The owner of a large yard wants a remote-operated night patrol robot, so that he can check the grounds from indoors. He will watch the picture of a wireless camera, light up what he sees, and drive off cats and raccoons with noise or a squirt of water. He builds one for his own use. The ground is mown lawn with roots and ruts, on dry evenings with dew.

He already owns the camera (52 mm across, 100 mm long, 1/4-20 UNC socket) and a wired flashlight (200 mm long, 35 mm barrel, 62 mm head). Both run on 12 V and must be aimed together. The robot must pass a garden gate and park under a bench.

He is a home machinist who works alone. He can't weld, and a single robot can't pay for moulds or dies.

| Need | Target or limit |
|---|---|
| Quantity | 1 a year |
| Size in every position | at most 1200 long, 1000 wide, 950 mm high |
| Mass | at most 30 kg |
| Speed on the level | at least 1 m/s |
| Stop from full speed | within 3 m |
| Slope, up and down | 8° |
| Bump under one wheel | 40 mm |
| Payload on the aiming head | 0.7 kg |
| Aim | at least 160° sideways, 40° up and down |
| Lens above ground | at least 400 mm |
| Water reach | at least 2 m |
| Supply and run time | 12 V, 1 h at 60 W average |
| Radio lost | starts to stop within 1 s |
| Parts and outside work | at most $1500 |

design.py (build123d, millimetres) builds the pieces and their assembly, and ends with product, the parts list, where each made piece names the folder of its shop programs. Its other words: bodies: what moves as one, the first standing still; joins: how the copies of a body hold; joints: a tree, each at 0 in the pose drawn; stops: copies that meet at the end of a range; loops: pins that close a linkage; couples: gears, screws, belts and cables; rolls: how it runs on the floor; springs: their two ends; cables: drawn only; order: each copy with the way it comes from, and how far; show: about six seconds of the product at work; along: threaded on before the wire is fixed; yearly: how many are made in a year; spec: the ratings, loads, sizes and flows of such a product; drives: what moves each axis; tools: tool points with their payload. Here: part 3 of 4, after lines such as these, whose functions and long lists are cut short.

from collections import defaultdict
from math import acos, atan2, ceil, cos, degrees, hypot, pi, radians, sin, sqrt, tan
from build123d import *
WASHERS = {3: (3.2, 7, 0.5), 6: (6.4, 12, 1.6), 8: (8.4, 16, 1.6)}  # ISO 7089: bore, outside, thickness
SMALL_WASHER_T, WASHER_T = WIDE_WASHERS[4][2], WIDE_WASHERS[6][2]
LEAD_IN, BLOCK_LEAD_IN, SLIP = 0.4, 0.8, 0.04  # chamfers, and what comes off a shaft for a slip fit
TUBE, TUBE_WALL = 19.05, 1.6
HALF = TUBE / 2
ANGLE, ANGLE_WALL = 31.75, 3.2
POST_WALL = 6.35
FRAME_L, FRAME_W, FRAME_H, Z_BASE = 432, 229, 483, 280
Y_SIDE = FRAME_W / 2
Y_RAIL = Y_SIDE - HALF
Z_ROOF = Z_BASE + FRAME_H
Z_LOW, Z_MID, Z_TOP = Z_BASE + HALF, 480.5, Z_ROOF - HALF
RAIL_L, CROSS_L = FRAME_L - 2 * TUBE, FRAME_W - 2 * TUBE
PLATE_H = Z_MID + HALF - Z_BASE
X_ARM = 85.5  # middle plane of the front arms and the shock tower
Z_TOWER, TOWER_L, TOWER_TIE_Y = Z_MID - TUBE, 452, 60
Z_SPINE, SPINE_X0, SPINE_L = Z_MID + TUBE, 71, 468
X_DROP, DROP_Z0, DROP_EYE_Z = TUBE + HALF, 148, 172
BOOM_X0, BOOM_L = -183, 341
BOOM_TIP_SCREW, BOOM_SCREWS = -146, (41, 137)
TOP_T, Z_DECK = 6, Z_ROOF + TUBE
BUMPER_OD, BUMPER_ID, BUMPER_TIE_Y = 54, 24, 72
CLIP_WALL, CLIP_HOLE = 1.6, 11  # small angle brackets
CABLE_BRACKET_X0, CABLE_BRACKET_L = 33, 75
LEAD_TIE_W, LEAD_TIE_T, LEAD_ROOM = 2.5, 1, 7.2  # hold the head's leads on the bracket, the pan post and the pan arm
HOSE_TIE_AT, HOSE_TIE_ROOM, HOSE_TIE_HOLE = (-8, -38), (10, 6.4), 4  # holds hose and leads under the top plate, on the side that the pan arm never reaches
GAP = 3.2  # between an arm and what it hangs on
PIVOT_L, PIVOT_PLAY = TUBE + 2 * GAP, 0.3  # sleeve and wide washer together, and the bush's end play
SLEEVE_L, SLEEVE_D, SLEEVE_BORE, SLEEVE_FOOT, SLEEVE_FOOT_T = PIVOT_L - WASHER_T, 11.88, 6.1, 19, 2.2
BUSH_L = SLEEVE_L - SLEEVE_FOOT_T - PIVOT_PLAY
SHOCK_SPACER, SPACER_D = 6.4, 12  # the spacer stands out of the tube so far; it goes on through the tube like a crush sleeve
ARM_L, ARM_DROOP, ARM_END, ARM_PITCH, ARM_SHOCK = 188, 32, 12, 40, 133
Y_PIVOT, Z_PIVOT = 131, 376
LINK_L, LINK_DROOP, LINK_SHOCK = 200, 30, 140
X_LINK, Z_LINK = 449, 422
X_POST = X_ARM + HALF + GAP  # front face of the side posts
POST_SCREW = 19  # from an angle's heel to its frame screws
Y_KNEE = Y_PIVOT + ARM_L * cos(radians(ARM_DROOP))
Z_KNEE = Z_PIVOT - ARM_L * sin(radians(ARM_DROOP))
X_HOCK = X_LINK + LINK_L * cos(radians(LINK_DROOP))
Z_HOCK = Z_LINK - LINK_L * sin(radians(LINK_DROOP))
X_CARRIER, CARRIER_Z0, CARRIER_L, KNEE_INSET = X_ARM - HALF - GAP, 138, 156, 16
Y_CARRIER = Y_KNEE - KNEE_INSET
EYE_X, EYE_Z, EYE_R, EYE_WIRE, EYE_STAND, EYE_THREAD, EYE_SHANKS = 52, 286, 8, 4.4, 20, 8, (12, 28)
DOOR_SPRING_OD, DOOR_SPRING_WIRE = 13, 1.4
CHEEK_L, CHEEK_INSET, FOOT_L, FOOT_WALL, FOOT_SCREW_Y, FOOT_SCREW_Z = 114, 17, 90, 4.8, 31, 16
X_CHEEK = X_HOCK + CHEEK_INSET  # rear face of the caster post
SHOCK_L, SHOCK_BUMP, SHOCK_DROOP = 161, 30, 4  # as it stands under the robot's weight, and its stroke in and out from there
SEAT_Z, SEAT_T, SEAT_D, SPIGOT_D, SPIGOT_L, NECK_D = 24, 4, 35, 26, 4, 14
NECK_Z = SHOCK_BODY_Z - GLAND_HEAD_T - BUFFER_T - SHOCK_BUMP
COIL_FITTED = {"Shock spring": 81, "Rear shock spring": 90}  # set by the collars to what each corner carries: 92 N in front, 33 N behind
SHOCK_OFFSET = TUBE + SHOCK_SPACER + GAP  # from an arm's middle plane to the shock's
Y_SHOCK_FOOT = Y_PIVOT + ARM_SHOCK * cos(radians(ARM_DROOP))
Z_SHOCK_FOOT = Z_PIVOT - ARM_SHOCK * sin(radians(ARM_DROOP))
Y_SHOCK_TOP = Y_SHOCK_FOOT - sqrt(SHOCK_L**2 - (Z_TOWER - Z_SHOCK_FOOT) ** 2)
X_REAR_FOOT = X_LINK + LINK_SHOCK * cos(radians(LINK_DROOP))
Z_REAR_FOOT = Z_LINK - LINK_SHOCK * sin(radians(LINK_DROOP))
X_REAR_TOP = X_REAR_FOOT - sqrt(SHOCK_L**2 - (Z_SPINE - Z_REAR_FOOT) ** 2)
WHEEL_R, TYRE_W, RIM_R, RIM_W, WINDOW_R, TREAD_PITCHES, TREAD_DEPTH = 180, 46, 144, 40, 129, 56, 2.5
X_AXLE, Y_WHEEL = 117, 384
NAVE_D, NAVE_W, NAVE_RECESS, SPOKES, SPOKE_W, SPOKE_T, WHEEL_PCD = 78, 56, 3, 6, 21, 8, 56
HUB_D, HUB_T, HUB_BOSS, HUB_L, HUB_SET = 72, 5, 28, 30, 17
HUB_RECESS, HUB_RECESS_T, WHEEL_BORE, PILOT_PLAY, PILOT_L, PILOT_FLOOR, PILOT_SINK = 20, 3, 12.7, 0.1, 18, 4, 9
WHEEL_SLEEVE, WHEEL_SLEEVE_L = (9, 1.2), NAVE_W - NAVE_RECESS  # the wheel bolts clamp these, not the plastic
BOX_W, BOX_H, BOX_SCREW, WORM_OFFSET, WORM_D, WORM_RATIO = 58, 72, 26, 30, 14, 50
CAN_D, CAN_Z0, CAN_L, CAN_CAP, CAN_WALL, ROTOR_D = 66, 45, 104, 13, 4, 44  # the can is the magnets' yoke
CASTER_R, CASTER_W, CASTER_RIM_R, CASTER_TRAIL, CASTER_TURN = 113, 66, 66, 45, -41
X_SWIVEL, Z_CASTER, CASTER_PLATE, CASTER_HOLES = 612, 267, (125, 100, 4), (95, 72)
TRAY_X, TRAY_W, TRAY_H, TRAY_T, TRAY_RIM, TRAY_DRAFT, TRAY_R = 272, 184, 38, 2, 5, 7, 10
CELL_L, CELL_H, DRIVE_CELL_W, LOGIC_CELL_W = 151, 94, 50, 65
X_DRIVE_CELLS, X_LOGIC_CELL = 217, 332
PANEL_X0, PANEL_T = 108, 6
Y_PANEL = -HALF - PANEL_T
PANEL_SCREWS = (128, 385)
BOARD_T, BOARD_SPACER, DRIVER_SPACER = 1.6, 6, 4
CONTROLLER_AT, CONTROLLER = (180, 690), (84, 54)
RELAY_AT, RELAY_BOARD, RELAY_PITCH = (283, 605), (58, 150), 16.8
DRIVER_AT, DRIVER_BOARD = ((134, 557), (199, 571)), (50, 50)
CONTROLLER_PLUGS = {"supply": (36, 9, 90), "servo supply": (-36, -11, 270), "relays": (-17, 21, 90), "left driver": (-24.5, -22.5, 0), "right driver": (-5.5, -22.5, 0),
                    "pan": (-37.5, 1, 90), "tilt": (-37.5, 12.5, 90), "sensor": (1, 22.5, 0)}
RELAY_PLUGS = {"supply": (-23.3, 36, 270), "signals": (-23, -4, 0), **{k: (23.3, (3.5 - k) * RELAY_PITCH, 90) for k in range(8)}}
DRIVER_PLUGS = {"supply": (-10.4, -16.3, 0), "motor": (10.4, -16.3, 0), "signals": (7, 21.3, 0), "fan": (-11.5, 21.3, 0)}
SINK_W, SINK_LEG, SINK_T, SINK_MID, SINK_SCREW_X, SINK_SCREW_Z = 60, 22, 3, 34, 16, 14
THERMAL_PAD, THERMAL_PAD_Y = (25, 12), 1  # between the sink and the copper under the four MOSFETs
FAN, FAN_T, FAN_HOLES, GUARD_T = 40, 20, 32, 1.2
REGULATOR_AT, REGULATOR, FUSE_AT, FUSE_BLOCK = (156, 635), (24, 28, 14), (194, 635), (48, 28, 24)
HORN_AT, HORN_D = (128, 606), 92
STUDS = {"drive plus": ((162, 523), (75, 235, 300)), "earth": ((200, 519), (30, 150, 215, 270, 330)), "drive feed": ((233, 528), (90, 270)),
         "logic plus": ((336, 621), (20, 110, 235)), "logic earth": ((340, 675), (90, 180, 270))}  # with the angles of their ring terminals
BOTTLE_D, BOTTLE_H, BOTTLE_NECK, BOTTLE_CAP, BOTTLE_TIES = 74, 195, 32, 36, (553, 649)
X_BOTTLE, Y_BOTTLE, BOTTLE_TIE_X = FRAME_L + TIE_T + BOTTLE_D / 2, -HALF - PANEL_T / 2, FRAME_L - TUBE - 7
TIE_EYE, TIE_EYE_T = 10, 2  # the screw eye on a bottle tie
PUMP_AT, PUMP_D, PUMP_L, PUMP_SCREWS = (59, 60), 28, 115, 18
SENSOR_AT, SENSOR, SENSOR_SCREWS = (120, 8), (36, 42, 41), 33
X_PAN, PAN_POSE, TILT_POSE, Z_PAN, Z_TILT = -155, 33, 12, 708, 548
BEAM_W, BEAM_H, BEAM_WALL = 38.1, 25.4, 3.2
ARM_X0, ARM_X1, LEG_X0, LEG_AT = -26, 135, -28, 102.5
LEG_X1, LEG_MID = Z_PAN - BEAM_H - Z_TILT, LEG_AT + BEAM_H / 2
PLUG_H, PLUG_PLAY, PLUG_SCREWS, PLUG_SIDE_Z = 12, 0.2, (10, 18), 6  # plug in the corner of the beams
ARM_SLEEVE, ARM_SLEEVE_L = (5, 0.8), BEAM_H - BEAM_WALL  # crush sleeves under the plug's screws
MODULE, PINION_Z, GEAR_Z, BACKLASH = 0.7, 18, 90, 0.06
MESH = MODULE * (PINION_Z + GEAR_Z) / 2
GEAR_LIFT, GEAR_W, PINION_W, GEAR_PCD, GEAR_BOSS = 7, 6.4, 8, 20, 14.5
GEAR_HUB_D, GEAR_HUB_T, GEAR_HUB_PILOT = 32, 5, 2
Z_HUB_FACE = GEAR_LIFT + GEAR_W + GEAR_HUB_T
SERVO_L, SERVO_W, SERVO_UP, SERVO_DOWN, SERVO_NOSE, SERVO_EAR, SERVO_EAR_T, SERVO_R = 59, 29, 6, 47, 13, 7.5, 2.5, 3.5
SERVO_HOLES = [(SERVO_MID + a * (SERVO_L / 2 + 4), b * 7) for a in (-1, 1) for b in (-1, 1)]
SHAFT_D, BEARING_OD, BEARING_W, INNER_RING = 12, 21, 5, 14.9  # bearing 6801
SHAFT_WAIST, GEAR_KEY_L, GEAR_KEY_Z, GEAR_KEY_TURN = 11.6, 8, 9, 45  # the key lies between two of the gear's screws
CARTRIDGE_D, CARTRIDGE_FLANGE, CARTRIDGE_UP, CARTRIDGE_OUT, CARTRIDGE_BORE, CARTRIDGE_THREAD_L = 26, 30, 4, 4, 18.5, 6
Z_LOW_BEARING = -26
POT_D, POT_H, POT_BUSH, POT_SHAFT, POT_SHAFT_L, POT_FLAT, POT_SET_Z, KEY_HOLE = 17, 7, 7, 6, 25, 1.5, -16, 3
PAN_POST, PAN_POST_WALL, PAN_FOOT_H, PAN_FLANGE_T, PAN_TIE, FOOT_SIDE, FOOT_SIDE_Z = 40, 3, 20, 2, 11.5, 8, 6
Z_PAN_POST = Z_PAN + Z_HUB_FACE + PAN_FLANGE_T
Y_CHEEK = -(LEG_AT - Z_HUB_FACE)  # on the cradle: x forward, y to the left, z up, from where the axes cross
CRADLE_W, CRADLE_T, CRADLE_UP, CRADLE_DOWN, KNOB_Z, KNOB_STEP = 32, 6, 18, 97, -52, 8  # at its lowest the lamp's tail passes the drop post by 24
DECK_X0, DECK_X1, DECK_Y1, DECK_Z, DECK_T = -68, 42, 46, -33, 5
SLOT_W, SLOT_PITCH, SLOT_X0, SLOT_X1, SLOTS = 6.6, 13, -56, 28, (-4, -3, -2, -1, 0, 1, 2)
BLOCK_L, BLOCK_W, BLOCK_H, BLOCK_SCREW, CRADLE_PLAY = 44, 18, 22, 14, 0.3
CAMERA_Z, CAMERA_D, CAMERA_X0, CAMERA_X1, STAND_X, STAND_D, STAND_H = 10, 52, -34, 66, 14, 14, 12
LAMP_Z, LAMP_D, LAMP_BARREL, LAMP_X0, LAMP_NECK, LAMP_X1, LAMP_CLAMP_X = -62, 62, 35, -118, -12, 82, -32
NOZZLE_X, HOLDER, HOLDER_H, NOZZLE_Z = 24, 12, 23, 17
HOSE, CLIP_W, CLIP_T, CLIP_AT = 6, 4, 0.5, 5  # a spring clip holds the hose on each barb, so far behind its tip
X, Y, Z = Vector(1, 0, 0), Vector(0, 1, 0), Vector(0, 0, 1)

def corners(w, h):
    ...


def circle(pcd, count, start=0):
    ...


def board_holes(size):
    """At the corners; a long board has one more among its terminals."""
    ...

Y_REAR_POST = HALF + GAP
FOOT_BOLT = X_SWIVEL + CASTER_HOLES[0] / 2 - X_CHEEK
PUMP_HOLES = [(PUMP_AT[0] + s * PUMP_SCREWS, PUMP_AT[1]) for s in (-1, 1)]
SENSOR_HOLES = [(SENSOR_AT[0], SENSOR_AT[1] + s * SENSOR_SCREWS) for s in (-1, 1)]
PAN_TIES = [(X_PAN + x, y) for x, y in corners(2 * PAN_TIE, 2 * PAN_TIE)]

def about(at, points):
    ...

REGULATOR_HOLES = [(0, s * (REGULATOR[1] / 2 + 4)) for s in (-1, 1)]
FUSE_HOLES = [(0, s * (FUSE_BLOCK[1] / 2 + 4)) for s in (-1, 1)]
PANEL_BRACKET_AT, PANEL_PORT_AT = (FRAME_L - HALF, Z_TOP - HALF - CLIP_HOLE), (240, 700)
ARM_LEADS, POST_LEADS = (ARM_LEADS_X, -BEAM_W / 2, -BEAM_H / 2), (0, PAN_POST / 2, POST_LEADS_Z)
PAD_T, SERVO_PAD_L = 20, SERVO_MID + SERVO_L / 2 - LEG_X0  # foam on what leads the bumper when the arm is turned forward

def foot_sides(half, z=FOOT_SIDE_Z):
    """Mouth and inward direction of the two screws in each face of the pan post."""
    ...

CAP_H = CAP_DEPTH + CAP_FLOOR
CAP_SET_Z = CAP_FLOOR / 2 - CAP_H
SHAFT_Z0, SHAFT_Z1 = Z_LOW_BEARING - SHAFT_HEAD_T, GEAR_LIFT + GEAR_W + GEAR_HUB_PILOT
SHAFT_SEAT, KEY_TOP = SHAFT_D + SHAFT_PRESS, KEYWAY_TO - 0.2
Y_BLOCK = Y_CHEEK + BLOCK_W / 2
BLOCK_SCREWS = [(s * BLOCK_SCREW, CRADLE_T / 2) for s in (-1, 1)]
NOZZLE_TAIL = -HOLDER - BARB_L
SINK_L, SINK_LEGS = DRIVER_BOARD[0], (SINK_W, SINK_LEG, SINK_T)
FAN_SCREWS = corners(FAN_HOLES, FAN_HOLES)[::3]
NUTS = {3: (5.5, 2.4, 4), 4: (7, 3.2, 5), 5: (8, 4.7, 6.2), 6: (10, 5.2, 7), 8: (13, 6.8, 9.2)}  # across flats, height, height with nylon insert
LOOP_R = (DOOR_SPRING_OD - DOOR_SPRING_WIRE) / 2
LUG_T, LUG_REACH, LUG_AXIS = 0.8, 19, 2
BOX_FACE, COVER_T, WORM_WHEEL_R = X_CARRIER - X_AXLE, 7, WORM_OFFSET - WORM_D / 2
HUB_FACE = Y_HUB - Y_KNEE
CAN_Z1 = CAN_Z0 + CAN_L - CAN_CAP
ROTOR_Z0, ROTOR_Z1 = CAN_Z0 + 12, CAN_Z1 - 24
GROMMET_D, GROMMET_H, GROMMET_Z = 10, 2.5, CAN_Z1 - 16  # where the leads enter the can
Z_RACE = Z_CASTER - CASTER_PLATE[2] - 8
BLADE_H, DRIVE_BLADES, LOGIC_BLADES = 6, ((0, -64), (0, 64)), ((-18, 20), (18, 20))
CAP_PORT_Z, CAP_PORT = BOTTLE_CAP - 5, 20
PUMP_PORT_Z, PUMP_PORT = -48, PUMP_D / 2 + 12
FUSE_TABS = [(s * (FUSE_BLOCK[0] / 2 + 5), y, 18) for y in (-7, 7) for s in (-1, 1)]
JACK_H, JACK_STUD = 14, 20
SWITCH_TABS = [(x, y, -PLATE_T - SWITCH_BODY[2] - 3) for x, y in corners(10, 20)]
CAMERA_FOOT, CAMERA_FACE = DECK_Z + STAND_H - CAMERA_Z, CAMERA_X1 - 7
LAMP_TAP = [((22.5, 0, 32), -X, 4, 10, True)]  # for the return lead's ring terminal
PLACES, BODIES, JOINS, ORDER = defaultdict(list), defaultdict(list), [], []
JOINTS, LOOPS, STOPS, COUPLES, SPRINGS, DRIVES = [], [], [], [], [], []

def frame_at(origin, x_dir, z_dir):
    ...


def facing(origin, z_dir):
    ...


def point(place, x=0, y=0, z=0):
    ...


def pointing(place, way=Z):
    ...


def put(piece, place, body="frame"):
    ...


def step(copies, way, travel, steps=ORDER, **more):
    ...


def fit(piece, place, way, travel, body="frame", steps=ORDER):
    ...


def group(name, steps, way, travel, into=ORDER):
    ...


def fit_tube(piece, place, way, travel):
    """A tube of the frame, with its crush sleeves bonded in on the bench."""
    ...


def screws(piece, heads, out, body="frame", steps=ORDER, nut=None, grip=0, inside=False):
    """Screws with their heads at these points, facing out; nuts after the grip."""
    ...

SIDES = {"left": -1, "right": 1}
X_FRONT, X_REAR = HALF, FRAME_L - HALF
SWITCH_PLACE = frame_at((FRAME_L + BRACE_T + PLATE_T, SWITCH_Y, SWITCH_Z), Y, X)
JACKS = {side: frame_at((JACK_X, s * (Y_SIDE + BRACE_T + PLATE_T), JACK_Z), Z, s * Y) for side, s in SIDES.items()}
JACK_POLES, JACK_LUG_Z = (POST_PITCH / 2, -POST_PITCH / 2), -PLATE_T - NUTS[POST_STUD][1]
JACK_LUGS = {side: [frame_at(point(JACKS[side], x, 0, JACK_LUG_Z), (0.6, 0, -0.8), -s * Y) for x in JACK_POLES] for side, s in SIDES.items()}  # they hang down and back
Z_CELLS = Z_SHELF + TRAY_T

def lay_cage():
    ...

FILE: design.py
def lay_mounts():
    fit_tube("Middle cross tube", frame_at((X_ARM, -CROSS_L / 2, Z_MID), Y, Z), Z, 30)
    fit_tube("Drop post", frame_at((X_DROP, 0, DROP_Z0), Z, X), X, 20)
    screws("Screw M5x45", [(0, 0, z) for z in (Z_LOW, Z_TOP)], -X, nut="Lock nut M5", grip=2 * TUBE)
    for side, s in SIDES.items():
        fit(f"{side.title()} post", frame_at((X_POST, s * Y_SIDE, Z_BASE + PLATE_H * (s < 0)), s * Z, s * Y), s * Y, 20)
        screws("Screw M5x35", [(X_POST + POST_SCREW, s * (Y_SIDE + POST_WALL), z) for z in (Z_LOW, Z_MID)], s * Y, nut="Lock nut M5", grip=POST_WALL + TUBE)
    fit("Rear post", frame_at((FRAME_L, Y_REAR_POST, Z_BASE), Z, Y), X, 20)
    screws("Screw M5x30", [(FRAME_L + ANGLE_WALL, Y_REAR_POST + POST_SCREW, z) for z in (Z_LOW, Z_MID)], X, nut="Lock nut M5", grip=ANGLE_WALL + TUBE)
    fit_tube("Shock tower", frame_at((X_ARM, TOWER_L / 2, Z_TOWER), -Y, Z), -Z, 20)
    for k in range(round(GAP / WASHER_T)):
        step([put("Wide washer 6", facing((X_ARM + HALF + k * WASHER_T, s * Y_PIVOT, Z_TOWER), X)) for s in SIDES.values()], -Z, 20)
    screws("Bolt M6x40", [(X_POST + POST_WALL, s * Y_PIVOT, Z_TOWER) for s in SIDES.values()], X, nut="Lock nut M6", grip=POST_WALL + GAP + TUBE)
    screws("Screw M5x45", [(X_ARM, s * TOWER_TIE_Y, Z_MID + HALF) for s in SIDES.values()], Z, nut="Lock nut M5", grip=2 * TUBE)
    fit_tube("Spine", frame_at((SPINE_X0, 0, Z_SPINE), X, Z), Z, 20)
    screws("Bolt M6x70", [(X_ARM, 0, Z_SPINE + HALF)], Z, nut="Lock nut M6", grip=3 * TUBE)
    screws("Screw M5x45", [(X_REAR, 0, Z_SPINE + HALF)], Z, nut="Lock nut M5", grip=2 * TUBE)


def hinge(name, on, moves, at, axis, **more):
    JOINTS.append({"name": name, "type": "hinge", "on": on, "moves": moves, "at": list(at), "axis": list(axis), **more})


def lay_pivot(host, centre, toward, own, other, steps):
    """A bush pressed into an arm or eye, and its sleeve and washer; flange and foot lie toward what it hangs on."""
    foot = facing(centre + toward * (HALF + GAP), -toward)
    JOINS.append([fit("Pivot bush", foot * Pos(0, 0, SLEEVE_FOOT_T), toward, BUSH_L + 2, own, steps), host, "press"])
    fit("Pivot sleeve", foot, toward, SLEEVE_L + 2, other, steps)
    fit("Wide washer 6", foot * Pos(0, 0, SLEEVE_L), -toward, 5, other, steps)


def pivot_bolts(centres, toward, body, wall, head_on_angle):
    """Through the pivots and the angle that they hang on, with a washer on the angle."""
    back, grip = HALF + GAP + wall, PIVOT_L + wall + WASHER_T
    step([put("Washer M6", facing(at + toward * back, toward), body) for at in centres], toward, 5)
    out, head = (toward, back + WASHER_T) if head_on_angle else (-toward, HALF + GAP)
    screws(f"Bolt M6x{5 * ceil((grip + NUTS[6][2] + 2) / 5)}", [at + out * head for at in centres], out, body, nut="Lock nut M6", grip=grip)


def lay_shock(name, spring, foot, top, toward, arm_body, tubes, lean):
    """toward: from the shock to the arm's plane; tubes: those that its upper and its lower eye are bolted to."""
    place, steps, collar_z = frame_at(foot, toward.cross(top - foot), top - foot), [], SEAT_Z + COIL_FITTED[spring]
    body, rod, down = f"{name} shock", f"{name} shock rod", (foot - top).normalized()
    case, piston, coil = put("Shock body", place, body), put("Shock rod", place, rod), put(spring, place * Pos(0, 0, SEAT_Z), body)
    buffer = put("Shock buffer", place * Pos(0, 0, NECK_Z + SHOCK_BUMP), body)
    collar = put("Shock collar", place * Pos(0, 0, collar_z), body)  # a hook spanner sets it, the spring's push holds it; it is given no joint
    step([case, piston, buffer, collar, coil], down, 10, steps)
    for host, centre, own, other, tube in zip((case, piston), (top, foot), (body, rod), ("frame", arm_body), tubes):
        lay_pivot(host, centre, toward, own, other, steps)
        JOINS.append([fit("Shock spacer", facing(centre + toward * (HALF + GAP), toward), -toward, TUBE, other), tube, "glue"])
    group(body, steps, -toward, 20)
    for centre, other in ((top, "frame"), (foot, arm_body)):
        screws("Bolt M6x60", [centre + toward * (SHOCK_OFFSET + HALF)], toward, other, nut="Lock nut M6", grip=TUBE + SHOCK_SPACER + PIVOT_L)
    hinge(f"{name} shock swing", "frame", body, top, down.cross(Z).normalized(), range=lean)
    JOINTS.append({"name": f"{name} shock stroke", "type": "slide", "on": body, "moves": rod, "at": list(foot), "axis": list(-down), "range": [-SHOCK_DROOP, SHOCK_BUMP]})
    LOOPS.append({"between": [rod, arm_body], "at": list(foot), "axis": list(toward)})
    STOPS.extend([{"joint": f"{name} shock stroke", "at": -SHOCK_DROOP, "between": [piston, case]}, {"joint": f"{name} shock stroke", "at": SHOCK_BUMP, "between": [piston, buffer]}])
    SPRINGS.append({"copy": coil, "from": [rod, list(point(place, z=SEAT_Z))], "to": [body, list(point(place, z=collar_z))]})


def swing(lever, rise):
    """The ranges of an arm and of its shock's lean, from fully out to shut; lever and rise: from the arm's pivot to the shock's two eyes."""
    angle = lambda a, b, opposite: degrees(acos((a**2 + b**2 - opposite**2) / (2 * a * b)))
    lengths = (SHOCK_L + SHOCK_DROOP, SHOCK_L - SHOCK_BUMP)
    return ([round(angle(lever, rise, SHOCK_L) - angle(lever, rise, length), 2) for length in lengths],
            [round(angle(rise, length, lever) - angle(rise, SHOCK_L, lever), 2) for length in lengths])


ARM_SWING, ARM_SHOCK_LEAN = swing(ARM_SHOCK, hypot(Y_SHOCK_TOP - Y_PIVOT, Z_TOWER - Z_PIVOT))
LINK_SWING, LINK_SHOCK_LEAN = swing(LINK_SHOCK, hypot(X_REAR_TOP - X_LINK, Z_SPINE - Z_LINK))


def lay_arms(name, pieces, pivot, knee, toward, wall, carrier, knee_toward, lift):
    """Two parallel arms on the frame's post, which has this wall; toward: from the arms to the post. Gives the upper arm."""
    along = (knee - pivot).normalized()
    for level, piece, drop in (("lower", pieces[1], ARM_PITCH), ("upper", pieces[0], 0)):
        body, steps, inner, outer = f"{name} {level} arm", [], pivot - Z * drop, knee - Z * drop
        arm = fit(piece, frame_at(inner - along * ARM_END, along, along.cross(toward)), Z, 10, body, steps)
        for centre, way, other in ((inner, toward, "frame"), (outer, knee_toward, carrier)):
            lay_pivot(arm, centre, way, body, other, steps)
        group(body, steps, along, 40)
        pivot_bolts([inner], toward, "frame", wall, head_on_angle=True)
        hinge(body, "frame", body, inner, along.cross(Z).normalized(), range=lift)  # over a hollow, a wheel hangs below its place
    hinge(f"{name} knee", f"{name} upper arm", carrier, knee, Z.cross(along).normalized(), range=lift)
    LOOPS.append({"between": [f"{name} lower arm", carrier], "at": list(knee - Z * ARM_PITCH), "axis": list(toward)})
    return arm


WHEEL_TURN = {"left": 90, "right": 0}


def lay_drive(side, s):
    carrier, wheel, rotor, out = f"{side} carrier", f"{side} wheel", f"{side} armature", s * Y
    knee = Vector(X_ARM, s * Y_KNEE, Z_KNEE)
    arm = lay_arms(side, ("Upper arm", "Lower arm"), Vector(X_ARM, s * Y_PIVOT, Z_PIVOT), knee, X, POST_WALL, carrier, -X, ARM_SWING)
    fit(f"{side.title()} carrier", frame_at((X_CARRIER, s * Y_CARRIER, CARRIER_Z0 + CARRIER_L * (s < 0)), s * Z, -X), -X, 20, carrier)
    pivot_bolts([knee - Z * drop for drop in (0, ARM_PITCH)], -X, carrier, ANGLE_WALL, head_on_angle=False)
    lay_shock(side, "Shock spring", Vector(X_ARM + SHOCK_OFFSET, s * Y_SHOCK_FOOT, Z_SHOCK_FOOT), Vector(X_ARM + SHOCK_OFFSET, s * Y_SHOCK_TOP, Z_TOWER), -X, f"{side} upper arm",
              ("Shock tower-1", arm), ARM_SHOCK_LEAN)
    axle = Vector(X_AXLE, s * Y_KNEE, WHEEL_R)
    motor, shaft = Pos(axle + X * WORM_OFFSET), facing(axle, out) * Rot(0, 0, WHEEL_TURN[side])
    covers = [facing(axle + way * (BOX_W / 2 - COVER_T), way) for way in (Y, -Y)]
    can, armature, output = put("Motor can", motor * Pos(0, 0, CAN_Z0), carrier), put("Armature", motor, rotor), put("Output shaft", shaft, wheel)
    step([put("Gearbox", Pos(axle), carrier), can, armature, output, put("Motor cap", motor * Location((0, 0, CAN_Z1), (0, 0, -20)), carrier),
          *[put("Motor magnet", motor * Location((0, 0, ROTOR_Z0), (0, 0, a)), carrier) for a in (20, 200)],
          *[put(piece, at, carrier) for piece in ("Gearbox cover", "Output bearing") for at in covers]], X, 60)
    screws("Bolt M6x12, thread lock", [(X_CARRIER - ANGLE_WALL, s * Y_KNEE, WHEEL_R + z) for z in (-BOX_SCREW, BOX_SCREW)], -X, carrier)
    fit("Key", shaft * Pos(KEY_TOP, 0, HUB_FACE - HUB_SET), pointing(shaft, X), 10, wheel)
    fit("Wheel hub", shaft * Location((0, 0, HUB_FACE), (180, 0, 0)), out, HUB_L + 5, wheel)
    pilot = shaft * Pos(0, 0, HUB_FACE - HUB_RECESS_T)
    fit("Wheel pilot", pilot, out, 10, wheel)
    screws("Cap screw M5x16, thread lock", [point(pilot, z=PILOT_FLOOR)], out, wheel)
    screws("Set screw M5x6, thread lock", [point(shaft, KEY_TOP + 6, 0, HUB_FACE - HUB_SET)], pointing(shaft, X), wheel)
    centre, bolts = shaft * Pos(0, 0, Y_WHEEL - Y_KNEE), [shaft * Pos(x, y, HUB_FACE) for x, y in circle(WHEEL_PCD, 4, 45)]
    step([put("Wheel", centre, wheel), put("Tyre", centre, wheel)], out, 40)
    step([put("Wheel sleeve", at, wheel) for at in bolts], out, NAVE_W + 2)
    step([put("Washer M6", at * Pos(0, 0, WHEEL_SLEEVE_L), wheel) for at in bolts], out, 10)
    screws("Wheel bolt M6x70", [point(at, z=WHEEL_SLEEVE_L + WASHER_T) for at in bolts], out, wheel, nut="Lock nut M6", grip=WASHER_T + WHEEL_SLEEVE_L + HUB_T)
    hinge(wheel, carrier, wheel, axle, -Y)
    hinge(rotor, carrier, rotor, motor.position, Z)
    COUPLES.append({"follows": rotor, "drive": wheel, "ratio": WORM_RATIO, "between": [armature, output], "unit": True})
    DRIVES.append({"joint": wheel, "by": [can, armature], "rated": 8, "peak": 20, "speed": 420})


CASTER = Location((X_SWIVEL, 0, 0), (0, 0, CASTER_TURN))


def lay_caster():
    post, hock = "caster post", Vector(X_HOCK, 0, Z_HOCK)
    link = lay_arms("rear", ("Upper link", "Lower link"), Vector(X_LINK, 0, Z_LINK), hock, Y, ANGLE_WALL, post, Y, LINK_SWING)
    lay_shock("rear", "Rear shock spring", Vector(X_REAR_FOOT, SHOCK_OFFSET, Z_REAR_FOOT), Vector(X_REAR_TOP, SHOCK_OFFSET, Z_SPINE), -Y, "rear upper arm", ("Spine-1", link), LINK_SHOCK_LEAN)
    for side, s in SIDES.items():
        fit(f"{side.title()} cheek", frame_at((X_CHEEK, s * Y_REAR_POST, Z_CASTER + CHEEK_L * (s < 0)), s * Z, -X), s * Y, 20, post)
    screws("Bolt M6x40", [hock + Y * (Y_REAR_POST + ANGLE_WALL) - Z * drop for drop in (0, ARM_PITCH)], Y, post, nut="Lock nut M6", grip=2 * ANGLE_WALL + PIVOT_L)
    fit("Caster foot", frame_at((X_CHEEK, FOOT_L / 2, Z_CASTER), -Y, Z), X, 20, post)
    screws("Screw M5x16", [(X_CHEEK + FOOT_WALL, s * FOOT_SCREW_Y, Z_CASTER + FOOT_SCREW_Z) for s in SIDES.values()], X, post, nut="Lock nut M5", grip=FOOT_WALL + ANGLE_WALL)
    wheel = CASTER * Location((CASTER_TRAIL, 0, CASTER_R), (90, 0, 0))
    step([put("Caster plate", Pos(X_SWIVEL, 0, 0), post), put("Caster fork", CASTER, "caster fork"), put("Caster rim", wheel, "caster wheel"), put("Caster tyre", wheel, "caster wheel")], -Z, 20)
    bolts, under, washer = [Pos(X_CHEEK + FOOT_BOLT, s * CASTER_HOLES[1] / 2, Z_CASTER) for s in SIDES.values()], -CASTER_PLATE[2], WASHERS[8][2]
    step([put("Washer M8", at * Pos(0, 0, FOOT_WALL), post) for at in bolts], Z, 5)
    step([put("Washer M8", at * Pos(0, 0, under - washer), post) for at in bolts], -Z, 5)
    screws("Bolt M8x25", [point(at, z=under - washer) for at in bolts], -Z, post, nut="Lock nut M8", grip=FOOT_WALL - under + 2 * washer)
    hinge("caster swivel", post, "caster fork", (X_SWIVEL, 0, Z_RACE), Z)
    hinge("caster wheel", "caster fork", "caster wheel", wheel.position, pointing(wheel))


CENTRE_EYE = Vector(X_DROP + HALF + EYE_STAND, 0, DROP_EYE_Z)
HOOKED = LOOP_R - (DOOR_SPRING_WIRE + EYE_WIRE) / 2  # from an eye's wire to the centre of the loop that hangs on it


def door_spring_ends(s):
    eye, anchor = Vector(EYE_X, s * (Y_CARRIER - EYE_STAND), EYE_Z), CENTRE_EYE + Y * s * EYE_R
    way = (anchor - eye).normalized()
    return eye + way * (EYE_R + HOOKED), anchor - way * HOOKED


DOOR_SPRING_SPAN = (door_spring_ends(1)[1] - door_spring_ends(1)[0]).length


def lay_eye(piece, face, out, across, grip, body):
    """An eye bolt between two nuts."""
    steps = []
    eye = fit(piece, frame_at(face, across, out), out, 10, body, steps)
    fit("Nut M5", facing(face, out), -out, 35, body, steps)
    group(eye, steps, out, 35)
    fit("Lock nut M5", facing(Vector(face) - out * grip, -out), -out, 10, body)
    return eye


def lay_door_springs():
    lay_eye("Long eye bolt", CENTRE_EYE - X * EYE_STAND, X, Y, TUBE, "frame")
    for side, s in SIDES.items():
        lay_eye("Eye bolt", (EYE_X, s * Y_CARRIER, EYE_Z), -s * Y, Z, ANGLE_WALL, f"{side} carrier")
        outer, inner = door_spring_ends(s)
        spring = put("Door spring", frame_at(inner, (inner - outer).cross(X).cross(inner - outer), outer - inner))
        step(spring, -X, 80)  # it is stretched and hooked into both eyes
        SPRINGS.append({"copy": spring, "from": ["frame", list(inner)], "to": [f"{side} carrier", list(outer)]})


def on_panel(at, lift=0):
    return frame_at((at[0], Y_PANEL - lift, at[1]), X, -Y)

CONTROLLER_PLACE, RELAY_PLACE = on_panel(CONTROLLER_AT, BOARD_SPACER), on_panel(RELAY_AT, BOARD_SPACER)
DRIVER_PLACES = [Location((x, Y_PANEL - SINK_MID, z + DRIVER_SPACER)) for x, z in DRIVER_AT]
HORN_PLACE = frame_at((HORN_AT[0], -HALF, HORN_AT[1]), X, Y)
LUGS, STUD_LUGS = {}, {"drive plus": "Red cable lug", "drive feed": "Red cable lug", "earth": "Blue cable lug"}  # each stack is clamped between two nuts, not on the panel


def lay_board(piece, place, size, screw, steps, spacer="Board spacer", lift=BOARD_SPACER):
    holes, up = board_holes(size), pointing(place)
    step([put(spacer, place * Pos(x, y, -lift)) for x, y in holes], up, 10, steps)
    fit(piece, place, up, 10, steps=steps)
    screws(screw, [point(place, x, y, BOARD_T) for x, y in holes], up, steps=steps)


def lay_panel():
    steps = []
    fit("Board panel", on_panel((0, 0), -PANEL_T), -Y, 10, steps=steps)
    for name, (at, angles) in STUDS.items():
        screws("Screw M4x20", [(at[0], -HALF, at[1])], Y, steps=steps, nut="Nut M4", grip=PANEL_T)
        LUGS[name] = [on_panel(at, NUTS[4][1] + k * LUG_T) * Rot(0, 0, a) for k, a in enumerate(angles)]
        for place in LUGS[name]:
            fit(STUD_LUGS.get(name, "Blue ring terminal"), place, -Y, 15, steps=steps)
        fit("Lock nut M4", on_panel(at, NUTS[4][1] + len(angles) * LUG_T), -Y, 15, steps=steps)
    for (x, z), place in zip(DRIVER_AT, DRIVER_PLACES):
        sink = frame_at((x - SINK_L / 2, Y_PANEL, z), X, -Z)
        angle = fit("Driver sink", sink, -Y, 10, steps=steps)
        screws("Screw M3x10", [(x + s * SINK_SCREW_X, -HALF, z - SINK_SCREW_Z) for s in (-1, 1)], Y, steps=steps)
        fan = sink * Pos(SINK_L / 2, SINK_MID, SINK_T)
        fit("Fan", fan, -Y, 50, steps=steps)
        fit("Fan guard", fan * Pos(0, 0, FAN_T), -Y, 50, steps=steps)
        screws("Screw M3x25", [point(fan, a, b, FAN_T + GUARD_T) for a, b in FAN_SCREWS], -Z, steps=steps)
        JOINS.append([fit("Thermal pad", place * Pos(0, THERMAL_PAD_Y, -DRIVER_SPACER), Z, 10, steps=steps), angle, "glue"])  # self-adhesive
        lay_board("Driver board", place, DRIVER_BOARD, "Screw M3x10", steps, "Driver spacer", DRIVER_SPACER)
    lay_board("Controller board", CONTROLLER_PLACE, CONTROLLER, "Screw M3x14", steps)
    lay_board("Relay board", RELAY_PLACE, RELAY_BOARD, "Screw M3x14", steps)
    for piece, at, holes in (("Servo regulator", REGULATOR_AT, REGULATOR_HOLES), ("Fuse block", FUSE_AT, FUSE_HOLES)):
        fit(piece, on_panel(at), -Y, 10, steps=steps)
        screws("Screw M3x8", [point(on_panel(at), x, y, 2) for x, y in holes], -Y, steps=steps)
    step([put("Horn", HORN_PLACE), put("Horn grille", HORN_PLACE)], Y, 20, steps)
    fit("Lock nut M6", on_panel(HORN_AT), -Y, 15, steps=steps)
    ORDER.append({"group": "panel", "steps": steps})
    ORDER.append({"put": ["@panel"], "path": [[0, -2, 0], [-20, 0, 0], [0, 0, 400]]})
    screws("Screw M5x35", [(x, Y_PANEL, Z_SPINE) for x in PANEL_SCREWS], -Y, nut="Lock nut M5", grip=PANEL_T + TUBE)
    under = Z_TOP - HALF
    fit("Panel bracket", frame_at((FRAME_L - TUBE, Y_PANEL, under), X, -Z), -Y, 10)
    screws("Screw M4x25", [(X_REAR, Y_PANEL - CLIP_HOLE, Z_ROOF)], Z, nut="Nut M4, thread lock", grip=TUBE + CLIP_WALL)
    screws("Screw M4x16", [(X_REAR, Y_PANEL - CLIP_WALL, under - CLIP_HOLE)], -Y, nut="Lock nut M4", grip=CLIP_WALL + PANEL_T)


DRIVE_CELLS = [Location((X_DRIVE_CELLS + s * DRIVE_CELL_W / 2, 0, Z_CELLS)) for s in (-1, 1)]
LOGIC_CELL = Location((X_LOGIC_CELL, 0, Z_CELLS))
CAP_PLACE = Location((X_BOTTLE, Y_BOTTLE, Z_SPINE + HALF + BOTTLE_H), (0, 0, -35))


def tied(piece, place, through, *held, body="frame", steps=ORDER):
    band = put(piece, place, body)
    steps.append({"put": [band], "in_place": "tied"})
    JOINS.extend([*[[band, through, "linked"]] * bool(through), *([band, copy, "tie"] for copy in held)])


def lay_supply():
    for piece, places, tie_piece, x in (("Drive battery", DRIVE_CELLS, "Drive battery tie", X_DRIVE_CELLS), ("Logic battery", [LOGIC_CELL], "Logic battery tie", X_LOGIC_CELL)):
        cells = [put(piece, place) for place in places]
        ORDER.extend({"put": [copy], "path": [[0, 0, TRAY_H], [0, -250, 0]]} for copy in cells)
        tied(tie_piece, frame_at((x, 0, Z_CELLS), X, -Y), "Battery shelf-1", *cells)
    bottle = put("Bottle", Pos(X_BOTTLE, Y_BOTTLE, Z_SPINE + HALF))
    step([bottle, put("Bottle cap", CAP_PLACE)], Z, 260)
    for z in BOTTLE_TIES:
        tied("Bottle tie", Pos(X_BOTTLE, Y_BOTTLE, z), None, bottle)
    screws("Screw M4x16", [(BOTTLE_TIE_X, Y_PANEL - TIE_EYE_T, z) for z in BOTTLE_TIES], -Y, nut="Lock nut M4", grip=TIE_EYE_T + PANEL_T)


HEAD = Location((X_PAN, 0, 0), (0, 0, 180 + PAN_POSE))
PAN_JOINT = HEAD * Location((0, 0, Z_PAN), (0, 0, -90))
TILT_JOINT = HEAD * frame_at((0, -LEG_AT, Z_TILT), Z, Y)
CRADLE = HEAD * Location((0, 0, Z_TILT), (0, TILT_POSE, 0))
LEAD_TIE = Vector(CABLE_BRACKET_X0 + CABLE_BRACKET_L - CLIP_HOLE, (LEAD_ROOM - CROSS_L) / 2, Z_TOP - HALF - TUBE + LEAD_ROOM / 2)
TIE_BACK = LEAD_ROOM / 2 + CLIP_WALL  # from a lead tie's middle to the side that lies behind the wall
POST_TIE = Pos(X_PAN, 0, Z_PAN_POST) * Pos(Vector(POST_LEADS) + Y * (TIE_BACK - PAN_POST_WALL))
ARM_TIE = PAN_JOINT * Location(Vector(ARM_LEADS) - Y * (TIE_BACK - BEAM_WALL), (0, 0, 180))
HOSE_TIE = frame_at((*HOSE_TIE_AT, Z_DECK), -Y, X)


def lay_gearbox(name, joint, turn, output, steps):
    """Servo, bearings, shaft and gear of one head joint; turn: of the gear in the joint's frame."""
    arm, pinion, up, gear_at = "pan arm", f"{name} pinion", pointing(joint), joint * Rot(0, 0, turn)
    pinion_at = joint * Location((MESH, 0, 0), (0, 0, (180 - turn * GEAR_Z) / PINION_Z))
    keyed, spindle = gear_at * Rot(0, 0, GEAR_KEY_TURN), []
    cartridge = fit("Bearing cartridge", joint, up, 35, arm, steps)
    shaft = fit("Head shaft", keyed, -up, 10, output, spindle)
    screws("Set screw M3x4, nylon patch", [point(keyed, POT_FLAT + 4, 0, POT_SET_Z)], pointing(keyed, X), output, spindle)
    for z, where in ((Z_LOW_BEARING, spindle), (CARTRIDGE_UP - BEARING_W, steps)):  # each is pressed on by its inner ring, and slides into its seat with retaining compound
        rings = [put("Bearing outer ring", joint * Pos(0, 0, z), arm), put("Bearing inner ring", joint * Pos(0, 0, z), output)]
        step(rings, up, SHAFT_Z1 - z + 2, where)
        JOINS.extend([[rings[1], shaft, "press"], [rings[0], cartridge, "glue"]])
        if where is spindle:
            group(f"{name} spindle", spindle, -up, 50, steps)
    JOINS.append([fit("Cartridge cap", joint * Pos(0, 0, -BEAM_H), -up, 10, arm, steps), cartridge, "glue"])  # a thread with thread lock
    pot_z = Pos(0, 0, -BEAM_H - CAP_H)
    step([put("Potentiometer", joint * pot_z, arm), put("Potentiometer shaft", keyed * pot_z, output)], -up, POT_SHAFT_L + 2, steps)
    screws("Set screw M3x12, nylon patch", [point(joint, (SLIP - POT_BUSH) / 2 - 12, 0, CAP_SET_Z - BEAM_H)], pointing(joint, -X), arm, steps)
    fit("Gear key", keyed * Pos(KEY_TOP, 0, GEAR_KEY_Z), pointing(keyed, X), 6, output, steps)
    servo, spline = put("Servo", joint, arm), put("Servo output", pinion_at, pinion)
    step([servo, spline], up, 55, steps)
    screws("Screw M3x6, thread lock", [point(joint, x, y, SERVO_EAR_T) for x, y in SERVO_HOLES], up, arm, steps)
    gear = fit("Head gear", gear_at * Pos(0, 0, GEAR_LIFT), up, 15, output, steps)
    small = fit("Pinion", pinion_at * Pos(0, 0, GEAR_LIFT), up, 12, pinion, steps)
    fit("Washer M3", pinion_at * Pos(0, 0, GEAR_LIFT + PINION_W), up, 5, pinion, steps)
    screws("Screw M3x6, thread lock", [point(pinion_at, z=GEAR_LIFT + PINION_W + WASHERS[3][2])], up, pinion, steps)
    fit("Gear hub", gear_at * Pos(0, 0, GEAR_LIFT + GEAR_W), up, 10, output, steps)
    hinge(pinion, arm, pinion, pinion_at.position, up)
    COUPLES.append({"follows": pinion, "drive": name, "ratio": GEAR_Z / PINION_Z * (1 if name == "pan" else -1), "between": [small, gear]})
    DRIVES.append({"joint": name, "by": [servo, spline], "rated": 1.9, "peak": 5.6, "speed": 60})
    return gear_at * Pos(0, 0, Z_HUB_FACE)


def lay_head():
    arm, cradle, steps, leg_steps = "pan arm", "cradle", [], []
    hinge("pan", "frame", arm, PAN_JOINT.position, Z, range=[-90 - PAN_POSE, 90 - PAN_POSE])
    hinge("tilt", arm, cradle, CRADLE.position, pointing(TILT_JOINT), range=[-45 - TILT_POSE, 45 - TILT_POSE])
    beam_copy = fit("Pan arm", PAN_JOINT, Z, 10, arm, steps)
    tied("Lead tie", ARM_TIE, beam_copy, body=arm, steps=steps)
    plug = PAN_JOINT * Pos(LEG_MID, 0, -BEAM_H - PLUG_H)
    step([put("Arm sleeve", PAN_JOINT * Pos(LEG_MID + x, y, -ARM_SLEEVE_L), arm) for x, y in corners(*PLUG_SCREWS)], Z, BEAM_H, steps)
    JOINS.extend([copy, beam_copy, "glue"] for copy in steps[-1]["put"])
    fit("Leg plug", plug, -Z, 15, arm, steps)
    screws("Cap screw M3x35, thread lock", [point(PAN_JOINT, LEG_MID + x, y) for x, y in corners(*PLUG_SCREWS)], Z, arm, steps)
    foot = lay_gearbox("pan", PAN_JOINT, -90 - PAN_POSE, "frame", steps)
    fit("Pan foot", foot, Z, 10, steps=steps)
    screws("Cap screw M3x30, thread lock", [point(foot, x, y, PAN_FOOT_H) for x, y in circle(GEAR_PCD, 4)], Z, steps=steps)
    screws("Screw M5x16, thread lock", [point(foot, z=GEAR_HUB_PILOT)], Z, steps=steps)
    tied("Lead tie", POST_TIE, fit("Pan post", foot * Pos(0, 0, PAN_FLANGE_T), Z, 30, steps=steps), steps=steps)
    sides = foot_sides(PAN_POST / 2)
    for pair in (sides[k:k + 2] for k in range(0, 8, 2)):
        screws("Cap screw M3x8, thread lock", [point(foot, *at) for at, _ in pair], -pair[0][1], steps=steps)

    fit("Tilt leg", TILT_JOINT, Z, 10, arm, leg_steps)
    cheek, left, up = lay_gearbox("tilt", TILT_JOINT, TILT_POSE, cradle, leg_steps), pointing(CRADLE, Y), pointing(CRADLE)
    fit("Cradle cheek", cheek, left, 10, cradle, leg_steps)
    screws("Cap screw M3x16, thread lock", [point(cheek, x, y, CRADLE_T) for x, y in circle(GEAR_PCD, 4)], left, cradle, leg_steps)
    screws("Screw M5x16, thread lock", [point(cheek, z=GEAR_HUB_PILOT)], left, cradle, leg_steps)
    group("leg", leg_steps, -Z, 20, steps)  # it slides over the plug until it meets the arm
    for s in (-1, 1):
        screws("Cap screw M3x8, thread lock", [point(plug, 0, s * BEAM_W / 2, PLUG_H - PLUG_SIDE_Z)], pointing(plug, s * Y), arm, steps)
    outward = pointing(PAN_JOINT, X)
    JOINS.append([fit("Servo pad", TILT_JOINT * Pos(LEG_X0 + SERVO_PAD_L / 2, 0, -SERVO_DOWN - PAD_T), outward, 10, arm, steps), "Servo-2", "glue"])  # on the tilt servo
    JOINS.append([fit("Arm pad", PAN_JOINT * Pos(ARM_X1 + PAD_T / 2, 0, -BEAM_H), outward, 10, arm, steps), beam_copy, "glue"])

    load, under = [], DECK_Z - DECK_T
    fit("Platform", CRADLE * Pos(0, 0, under), up, 10, cradle, load)
    fit("Cradle block", CRADLE * Pos(0, Y_BLOCK, under - BLOCK_H), -up, 10, cradle, load)
    screws("Screw M4x12", [point(CRADLE, x, y, DECK_Z) for x, y in about((0, Y_BLOCK), BLOCK_SCREWS)], up, cradle, load)
    clamp = fit("Lamp clamp", CRADLE * Pos(LAMP_CLAMP_X, 0, LAMP_Z), -up, 10, cradle, load)
    screws("Screw M5x10", [point(CRADLE, LAMP_CLAMP_X, 0, DECK_Z)], up, cradle, load)
    fit("Nozzle holder", CRADLE * Pos(NOZZLE_X, -2 * SLOT_PITCH, DECK_Z), up, 10, cradle, load)
    screws("Screw M5x12", [point(CRADLE, NOZZLE_X, -2 * SLOT_PITCH, under)], -up, cradle, load)
    ahead = pointing(CRADLE, X)
    fit("Nozzle", NOZZLE_PLACE, ahead, 30, cradle, load)
    fit("Camera stand", CRADLE * Pos(STAND_X, 0, DECK_Z), up, 10, cradle, load)
    face = CRADLE * frame_at((CAMERA_FACE, 0, CAMERA_Z), Y, X)
    step([put("Camera", CRADLE * Pos(0, 0, CAMERA_Z), cradle), put("Camera emitters", face, cradle), put("Camera window", face * Pos(0, 0, 5.5), cradle)], up, 10, load)
    screws("Camera screw 6.35x22", [point(CRADLE, STAND_X, 0, under)], -up, cradle, load)
    lamp = [put(piece, LAMP_PLACE, cradle) for piece in ("Lamp barrel", "Lamp head", "Lamp reflector", "Lamp lens")]
    step(lamp, ahead, 200, load)
    JOINS.append([clamp, lamp[0], "clamp"])
    fit("Red ring terminal", LAMP_LUG, left, 10, cradle, load)
    screws("Screw M4x10", [point(LAMP_LUG, z=LUG_T)], left, cradle, load)
    group("load", load, left, 30, steps)
    fit("Knob", CRADLE * frame_at((0, Y_CHEEK + BLOCK_W, KNOB_Z), X, Y), left, 20, cradle, steps)  # it clamps the platform at one of three heights, and is given no joint

    for s in SIDES.values():
        fit_tube("Boom", frame_at((BOOM_X0, s * Y_RAIL, Z_ROOF + HALF), X, Z), Z, 20)
    deck = []
    top = fit("Top plate", Pos(0, 0, Z_DECK), Z, 10, steps=deck)
    fit("Pump", Pos(*PUMP_AT, Z_DECK), -Z, 10, steps=deck)
    screws("Screw M4x12", [(x, y, Z_DECK + TOP_T) for x, y in PUMP_HOLES], Z, steps=deck)
    fit("Motion sensor", Pos(*SENSOR_AT, Z_DECK + TOP_T), Z, 10, steps=deck)
    screws("Screw M4x12", [(x, y, Z_DECK) for x, y in SENSOR_HOLES], -Z, steps=deck)
    group("deck", deck, Z, 140)
    screws("Screw M5x35", [(BOOM_TIP_SCREW, s * Y_RAIL, Z_DECK + TOP_T) for s in SIDES.values()], Z, nut="Lock nut M5", grip=TOP_T + TUBE)
    fit("Cable bracket", frame_at((CABLE_BRACKET_X0, -CROSS_L / 2, Z_TOP - HALF), X, -Z), -Z, 10)
    for x in BOOM_SCREWS:
        for s in SIDES.values():
            screws("Screw M5x55", [(x, s * Y_RAIL, Z_DECK + TOP_T)], Z, nut="Lock nut M5", grip=TOP_T + 2 * TUBE + CLIP_WALL * (s < 0 and x == BOOM_SCREWS[0]))
    group("head", steps, -Z, 30)
    step([put("Wide washer 4", Pos(x, y, Z_DECK + TOP_T)) for x, y in PAN_TIES], Z, 5)
    screws("Cap screw M4x50, nylon patch", [(x, y, Z_DECK + TOP_T + SMALL_WASHER_T) for x, y in PAN_TIES], Z)
    tied("Lead tie", frame_at(LEAD_TIE, Z, -X), "Cable bracket-1")
    tied("Hose tie", HOSE_TIE, top)
    for body, place in BARBS.values():
        fit("Hose clip", place * Pos(0, 0, -CLIP_AT), pointing(place), 10, body)
    roll = Vector(BOOM_X0, 0, Z_DECK + TOP_T / 2)
    bumper = fit("Bumper", frame_at(roll + Y * Y_SIDE, -Y, Z), -X, 40)
    for s in SIDES.values():
        tied("Bumper tie", frame_at(roll + Y * s * BUMPER_TIE_Y, X, Y), top, bumper)


LAMP_PLACE = CRADLE * frame_at((0, 0, LAMP_Z), Y, X)
LAMP_LUG = LAMP_PLACE * frame_at(LAMP_TAP[0][0], -Z, X)
NOZZLE_PLACE = CRADLE * frame_at((NOZZLE_X + HOLDER / 2, -2 * SLOT_PITCH, DECK_Z + NOZZLE_Z), Y, X)
PUMP_PORTS = Pos(*PUMP_AT, Z_DECK + PUMP_PORT_Z)
BARBS = {"bottle": ("frame", CAP_PLACE * frame_at((-CAP_PORT, 0, CAP_PORT_Z), Z, -X)), "pump in": ("frame", PUMP_PORTS * frame_at((PUMP_PORT, 0, 0), Z, X)),
         "pump out": ("frame", PUMP_PORTS * frame_at((0, -PUMP_PORT, 0), Z, -Y)), "nozzle": ("cradle", NOZZLE_PLACE * frame_at((0, 0, NOZZLE_TAIL), Y, -Z))}  # at their tips, z outward

lay_cage()
lay_mounts()
for side, s in SIDES.items():
    lay_drive(side, s)
lay_caster()
lay_door_springs()
lay_panel()
lay_supply()
lay_head()

# ---------------------------------------------------------------- cables
# Drive rail, 12 V, 22 A rated, 34 A when both tyres slip, 52 A for 2 s: two 6 V batteries in series, fuse 40 A, stud "drive feed", one pole of the main switch (50 A), stud "drive plus";
#   back by stud "earth". Its leads are of 6 mm2, and of 4 mm2 from the studs to each driver.
#   Each wheel motor (0.21 ohm, 0.8 N m an ampere at the wheel; 11 A rated, 17 A when its tyre slips): its driver board, a pair of 2.5 mm2 to the binding posts, the banana plug, and a pair along the upper arm.
#   Stalled it would take 57 A. The driver chops at 26 A, which is the peak of 20 N m, and its own fuse of 15 A opens within seconds if that lasts; all in the motor's way bears 32 A.
#   Each fan (0.1 A): its driver's plug. Each driver's two inputs, its enable and its current signal: a five-core lead from the controller.
#   With its bottle empty and its caster leading, the robot noses over at about 2.1 m/s2 on the level, less 0.17 for each degree downhill. Its program, which is no part of this design, must ramp stops and reverse starts alike
#   at 0.4 m/s2 (upright down 10 degrees), hold the measured current to that, cap the motors at 70 rpm, ramp to a stop 0.5 s after the radio falls silent, and cut a motor after 2 s at the limit.
#   Cut off at speed, the oiled worms run back and the robot coasts; they lock at a crawl, and so hold it on a slope.
# Logic rail, 12 V 10 A: the 12 V battery, fuse 10 A, the other pole of the main switch, stud "logic plus"; back by studs "logic earth" and "earth".
#   Controller (0.3 A) and relay board hang on it; a ribbon leads from the controller to the relays' inputs.
#   Relays 1 to 5: horn (4 A), pump (3 A), lamp (0.4 A), camera (0.3 A) and servo regulator (1 A), each by a pair of its own. Relays 6 to 8 are spare.
# Servo rail, 6 V 5 A: regulator, controller, and a three-core lead to each servo; each potentiometer by a three-core lead to its servo.
# Sensor rail, 5 V 0.1 A: from the controller, by a three-core lead; its plug is a JST PH, the servos' are JST XH, so neither fits the other's socket. The main switch is the stop: it cuts both rails. No brakes, no encoders.
# The frame carries no current. The batteries are charged at their blades. A lead of several cores is drawn as one, and a lead's small plugs not at all
CABLES = []
RAIL, BRANCH, POWER, LOAD, LIGHT = 4.3, 3.7, 3.2, 2.2, 1.6  # leads of 6, 4, 2.5, 1 and 0.5 mm2
SIGNAL, DRIVER_LEAD, RIBBON = 2.4, 3.2, 1.27
RED, DARK, WHITE = "#b5374b plastic", "black plastic", "white plastic"
RAINBOW = ("#6b4226", "#c4302b", "#e07b27", "#e3c53a", "#2f8f4e", "#2757a8", "#6c3f98", "#8a8d90", "#f0f0f0", "#1b1b1b")


def end(place, at, way, body="frame"):
    """Where a lead leaves a terminal, and which way."""
    return body, point(place, *at), pointing(place, way)


def on(body, place, *points):
    return [(body, point(place, *at)) for at in points]


def course(start, way, finish):
    """Bodies, places and headings of a lead through its points; in a tie or on a barb a point has its own heading."""
    stops = [start, *[at if isinstance(tuple(at)[0], str) else ("frame", Vector(at)) for at in way], (*finish[:2], -finish[2])]
    legs = [(b[1] - a[1]).normalized() for a, b in zip(stops, stops[1:])]
    return [stop if len(stop) == 3 else (*stop, (legs[k - 1] + legs[k]).normalized()) for k, stop in enumerate(stops)]


def lead(d, finish, start, way, stop):
    CABLES.append({"d": d, "finish": finish, "through": [[body, list(at), list(heading)] for body, at, heading in course(start, way, stop)]})


def side_by_side(d, finishes, starts, way, stops, flat=Y):
    """Leads that run together; flat: the normal of the plane that they lie in."""
    middle = course(starts[0], way, stops[0])[1:-1]
    for k, (finish, start, stop) in enumerate(zip(finishes, starts, stops)):
        aside = (k - (len(finishes) - 1) / 2) * d
        lead(d, finish, start, [(body, at + heading.cross(flat).normalized() * aside, heading) for body, at, heading in middle], stop)


def pair(d, starts, way, stops, flat=Y):
    side_by_side(d, (RED, DARK), starts, way, stops, flat)


def clamps(board, plug, pitch=5.08, mouth=(-4.5, 4.5)):
    """Plus and minus of a terminal block; mouth: ahead of its pins and above the board."""
    x, y, turn = plug
    return [end(board * Location((x, y, BOARD_T), (0, 0, turn)), (s * pitch / 2, *mouth), -Y) for s in (-1, 1)]


def heavy_clamps(board, plug):
    return clamps(board, plug, 6.35, (-8, 6))


def socket(board, plug, at=(0, 0), high=7):
    x, y, turn = plug
    return end(board * Location((x, y, BOARD_T + high), (0, 0, turn)), (*at, 0), Z)


def barrel(terminal, body="frame"):
    return end(terminal, (LUG_REACH, 0, LUG_AXIS), X, body)


def lug(stud, k):
    return barrel(LUGS[stud][k])


def under_relays(z, way):
    """Between the relay board and the panel; way: +1 toward the rear."""
    return [(RELAY_AT[0] + way * x, Y_PANEL - 2.4, z) for x in (-RELAY_BOARD[0] / 2 - 4, 0, RELAY_BOARD[0] / 2 + 4)]


def wire_supply():
    first, second = [[end(place, (x, y, CELL_H + BLADE_H), Z) for x, y in DRIVE_BLADES] for place in DRIVE_CELLS]
    logic = [end(LOGIC_CELL, (x, y, CELL_H + BLADE_H), Z) for x, y in LOGIC_BLADES]
    switch = [end(SWITCH_PLACE, (x, y, z - 4), -Z) for x, y, z in SWITCH_TABS]
    fuses = [end(on_panel(FUSE_AT), (x, y, z), X * (1 if x > 0 else -1)) for x, y, z in FUSE_TABS]
    lead(RAIL, DARK, first[1], [(X_DRIVE_CELLS + x, 64, 422) for x in (-9, 9)], second[1])
    lead(RAIL, RED, second[0], [(238, -58, 450), (240, -42, 520), (250, -38, 610)], fuses[1])
    lead(RAIL, RED, fuses[0], [(135, -45, 631), (135, -67, 612), (164, -57, 595), (206, -22, 602), (231, -20, 578)], lug("drive feed", 0))
    lead(RAIL, RED, lug("drive feed", 1), [(243, -24, 468), (280, -10, 454), (350, 45, 454)], switch[1])
    lead(RAIL, RED, switch[0], [(345, 50, 438), (283, -14, 444), (200, -44, 470), (168, -58, 515), (163, -59, 562), (165, -36, 575), (168, -21, 566)], lug("drive plus", 0))
    lead(RAIL, DARK, first[0], [(186, -52, 445), (172, -28, 482)], lug("earth", 2))
    lead(POWER, DARK, logic[1], [(330, 8, 436), (260, -16, 444), (208, -22, 464)], lug("earth", 3))
    lead(POWER, DARK, lug("earth", 4), [(250, -22, 503), (300, -21, 516), (332, -20, 566), (338, -36, 600), (346, -22, 636)], lug("logic earth", 2))
    lead(POWER, RED, logic[0], [(300, 4, 438), (262, -34, 478), (250, -46, 550), (246, -44, 622)], fuses[3])
    lead(POWER, RED, fuses[2], [(143, -42, 646), (150, -64, 654), (190, -54, 656), (228, -28, 660), *under_relays(656, +1), (345, -22, 652), (368, -34, 622), (392, -45, 568), (402, -45, 505),
                                (380, -10, 462), (378, 58, 456)], switch[3])
    lead(POWER, RED, switch[2], [(368, 72, 434), (356, 20, 440), (374, -40, 490), (376, -50, 580), (354, -50, 660), (330, -36, 676), (323, -21, 660)], lug("logic plus", 1))
    for k, place in enumerate(DRIVER_PLACES):
        plus, minus = heavy_clamps(place, DRIVER_PLUGS["supply"])
        lead(BRANCH, RED, lug("drive plus", 1 + k), ([(126, -44, 498), (118, -88, 516), (119, -98, 552)], [(198, -46, 498), (180, -84, 528), (184, -92, 567)])[k], plus)
        lead(BRANCH, DARK, lug("earth", 1 - k), ([(154, -44, 526), (150, -84, 526), (130, -97, 553)], [(239, -40, 534), (209, -80, 540), (195, -92, 567)])[k], minus)
        pair(LIGHT, [end(place, (-FAN / 2, 12 + s, -16), -X) for s in (-1, 1)], on("frame", place, (-30, 14, -9), (-31, 18, 12), (-18, 21, 17)),
             [socket(place, DRIVER_PLUGS["fan"], (s * 1.25, 0)) for s in (-1, 1)], Y)


def wire_motors():
    ways = {"left": [(138, -98, 584), (104, -90, 590), (72, -82, 545), (60, -80, 470), (82, -84, 408), (66, -102, 388)],
            "right": [(204, -96, 600), (180, -80, 620), (128, -72, 610), (88, -50, 582), (62, 10, 545), (56, 72, 470), (82, 82, 408), (66, 102, 388)]}
    for (side, s), driver in zip(SIDES.items(), DRIVER_PLACES):
        pair(POWER, heavy_clamps(driver, DRIVER_PLUGS["motor"]), ways[side], [barrel(terminal) for terminal in JACK_LUGS[side]], X + Z * 0.6)
        arm = Location((X_ARM, s * Y_PIVOT, Z_PIVOT), (-s * ARM_DROOP, 0, 0))
        way = [(72, s * 157, 408), *on(f"{side} upper arm", arm, (-4, s * 58, HALF + 7), (-1, s * 95, HALF + 3.5), (0, s * 130, HALF + 3.5))]
        pair(POWER, [end(JACKS[side], (x, s * 6.5, JACK_H + 17), s * Y) for x in JACK_POLES], way,
             [end(Pos(X_AXLE + WORM_OFFSET, s * Y_KNEE, WHEEL_R), (-CAN_D / 2 - GROMMET_H, y, GROMMET_Z), -X, f"{side} carrier") for y in (-2, 2)], Z + Y * s)


def wire_boards():
    relay_supply, supply = clamps(RELAY_PLACE, RELAY_PLUGS["supply"]), clamps(CONTROLLER_PLACE, CONTROLLER_PLUGS["supply"])
    lead(LOAD, RED, lug("logic plus", 2), [*under_relays(596, -1), (236, -22, 614), (238, -27, 636)], relay_supply[0])
    lead(LOAD, DARK, lug("logic earth", 1), [(299, -30, 686), (255, -32, 684), (236, -28, 655)], relay_supply[1])
    lead(LOAD, RED, lug("logic plus", 0), [(372, -26, 648), (362, -32, 688), (300, -30, 696)], supply[0])
    lead(LOAD, DARK, lug("logic earth", 0), [(326, -22, 712), (280, -26, 705)], supply[1])
    across = [(k - 4.5) * RIBBON for k in range(10)]
    side_by_side(RIBBON, [f"{colour} plastic" for colour in RAINBOW], [socket(CONTROLLER_PLACE, CONTROLLER_PLUGS["relays"], (0, -a), 9) for a in across],
                 [(162, -48, 699), (159, -66, 640), (163, -82, 590), (196, -102, 556), (230, -74, 584), (251, -48, 599)], [socket(RELAY_PLACE, RELAY_PLUGS["signals"], (0, -a), 9) for a in across])
    for side, driver, way in zip(SIDES, DRIVER_PLACES, ([(154, -50, 660), (146, -52, 626), (142, -34, 596)], [(180, -52, 660), (200, -60, 630), (206, -36, 606)])):
        lead(DRIVER_LEAD, WHITE, socket(CONTROLLER_PLACE, CONTROLLER_PLUGS[f"{side} driver"]), way, socket(driver, DRIVER_PLUGS["signals"]))
    regulator = [[end(on_panel(REGULATOR_AT), (-REGULATOR[0] / 2, y + s * 1.5, 5), -X) for s in (-1, 1)] for y in (-8, 8)]
    pair(LOAD, clamps(RELAY_PLACE, RELAY_PLUGS[4]), [(327, -26, 584), *under_relays(570, -1), (234, -20, 590), (208, -19, 611), (172, -37, 598), (128, -30, 612)], regulator[0])
    pair(LOAD, regulator[1], [(126, -24, 660)], clamps(CONTROLLER_PLACE, CONTROLLER_PLUGS["servo supply"]))
    lead(SIGNAL, DARK, socket(CONTROLLER_PLACE, CONTROLLER_PLUGS["sensor"], high=6), [(176, -44, 728), (146, -22, 756), (123, 4, 768)], end(Pos(*SENSOR_AT, Z_DECK + TOP_T), (0, 0, 0), -Z))
    (port_x, port_z), pump = PANEL_PORT_AT, Pos(*PUMP_AT, Z_DECK)
    through_port = lambda dz: [(port_x + 20, -36, port_z + dz), (port_x, Y_PANEL + PANEL_T / 2, port_z + dz), (port_x - 20, 10, port_z + dz - 3)]
    pair(LOAD, clamps(RELAY_PLACE, RELAY_PLUGS[0]), [(327, -36, 678), (306, -42, 696), *through_port(-2.3), (198, 8, 640)], [end(HORN_PLACE, (38, y, 14), X) for y in (-6, 6)], Z + X * 0.3)
    pair(LOAD, clamps(RELAY_PLACE, RELAY_PLUGS[1]), [(334, -38, 664), (314, -46, 700), *through_port(2.3), (140, 22, 680), (88, 30, 672), (64, 40, 646)], [end(pump, (x, 0, -PUMP_L - 5), -Z) for x in (-4, 4)], Z + Y * 0.3)
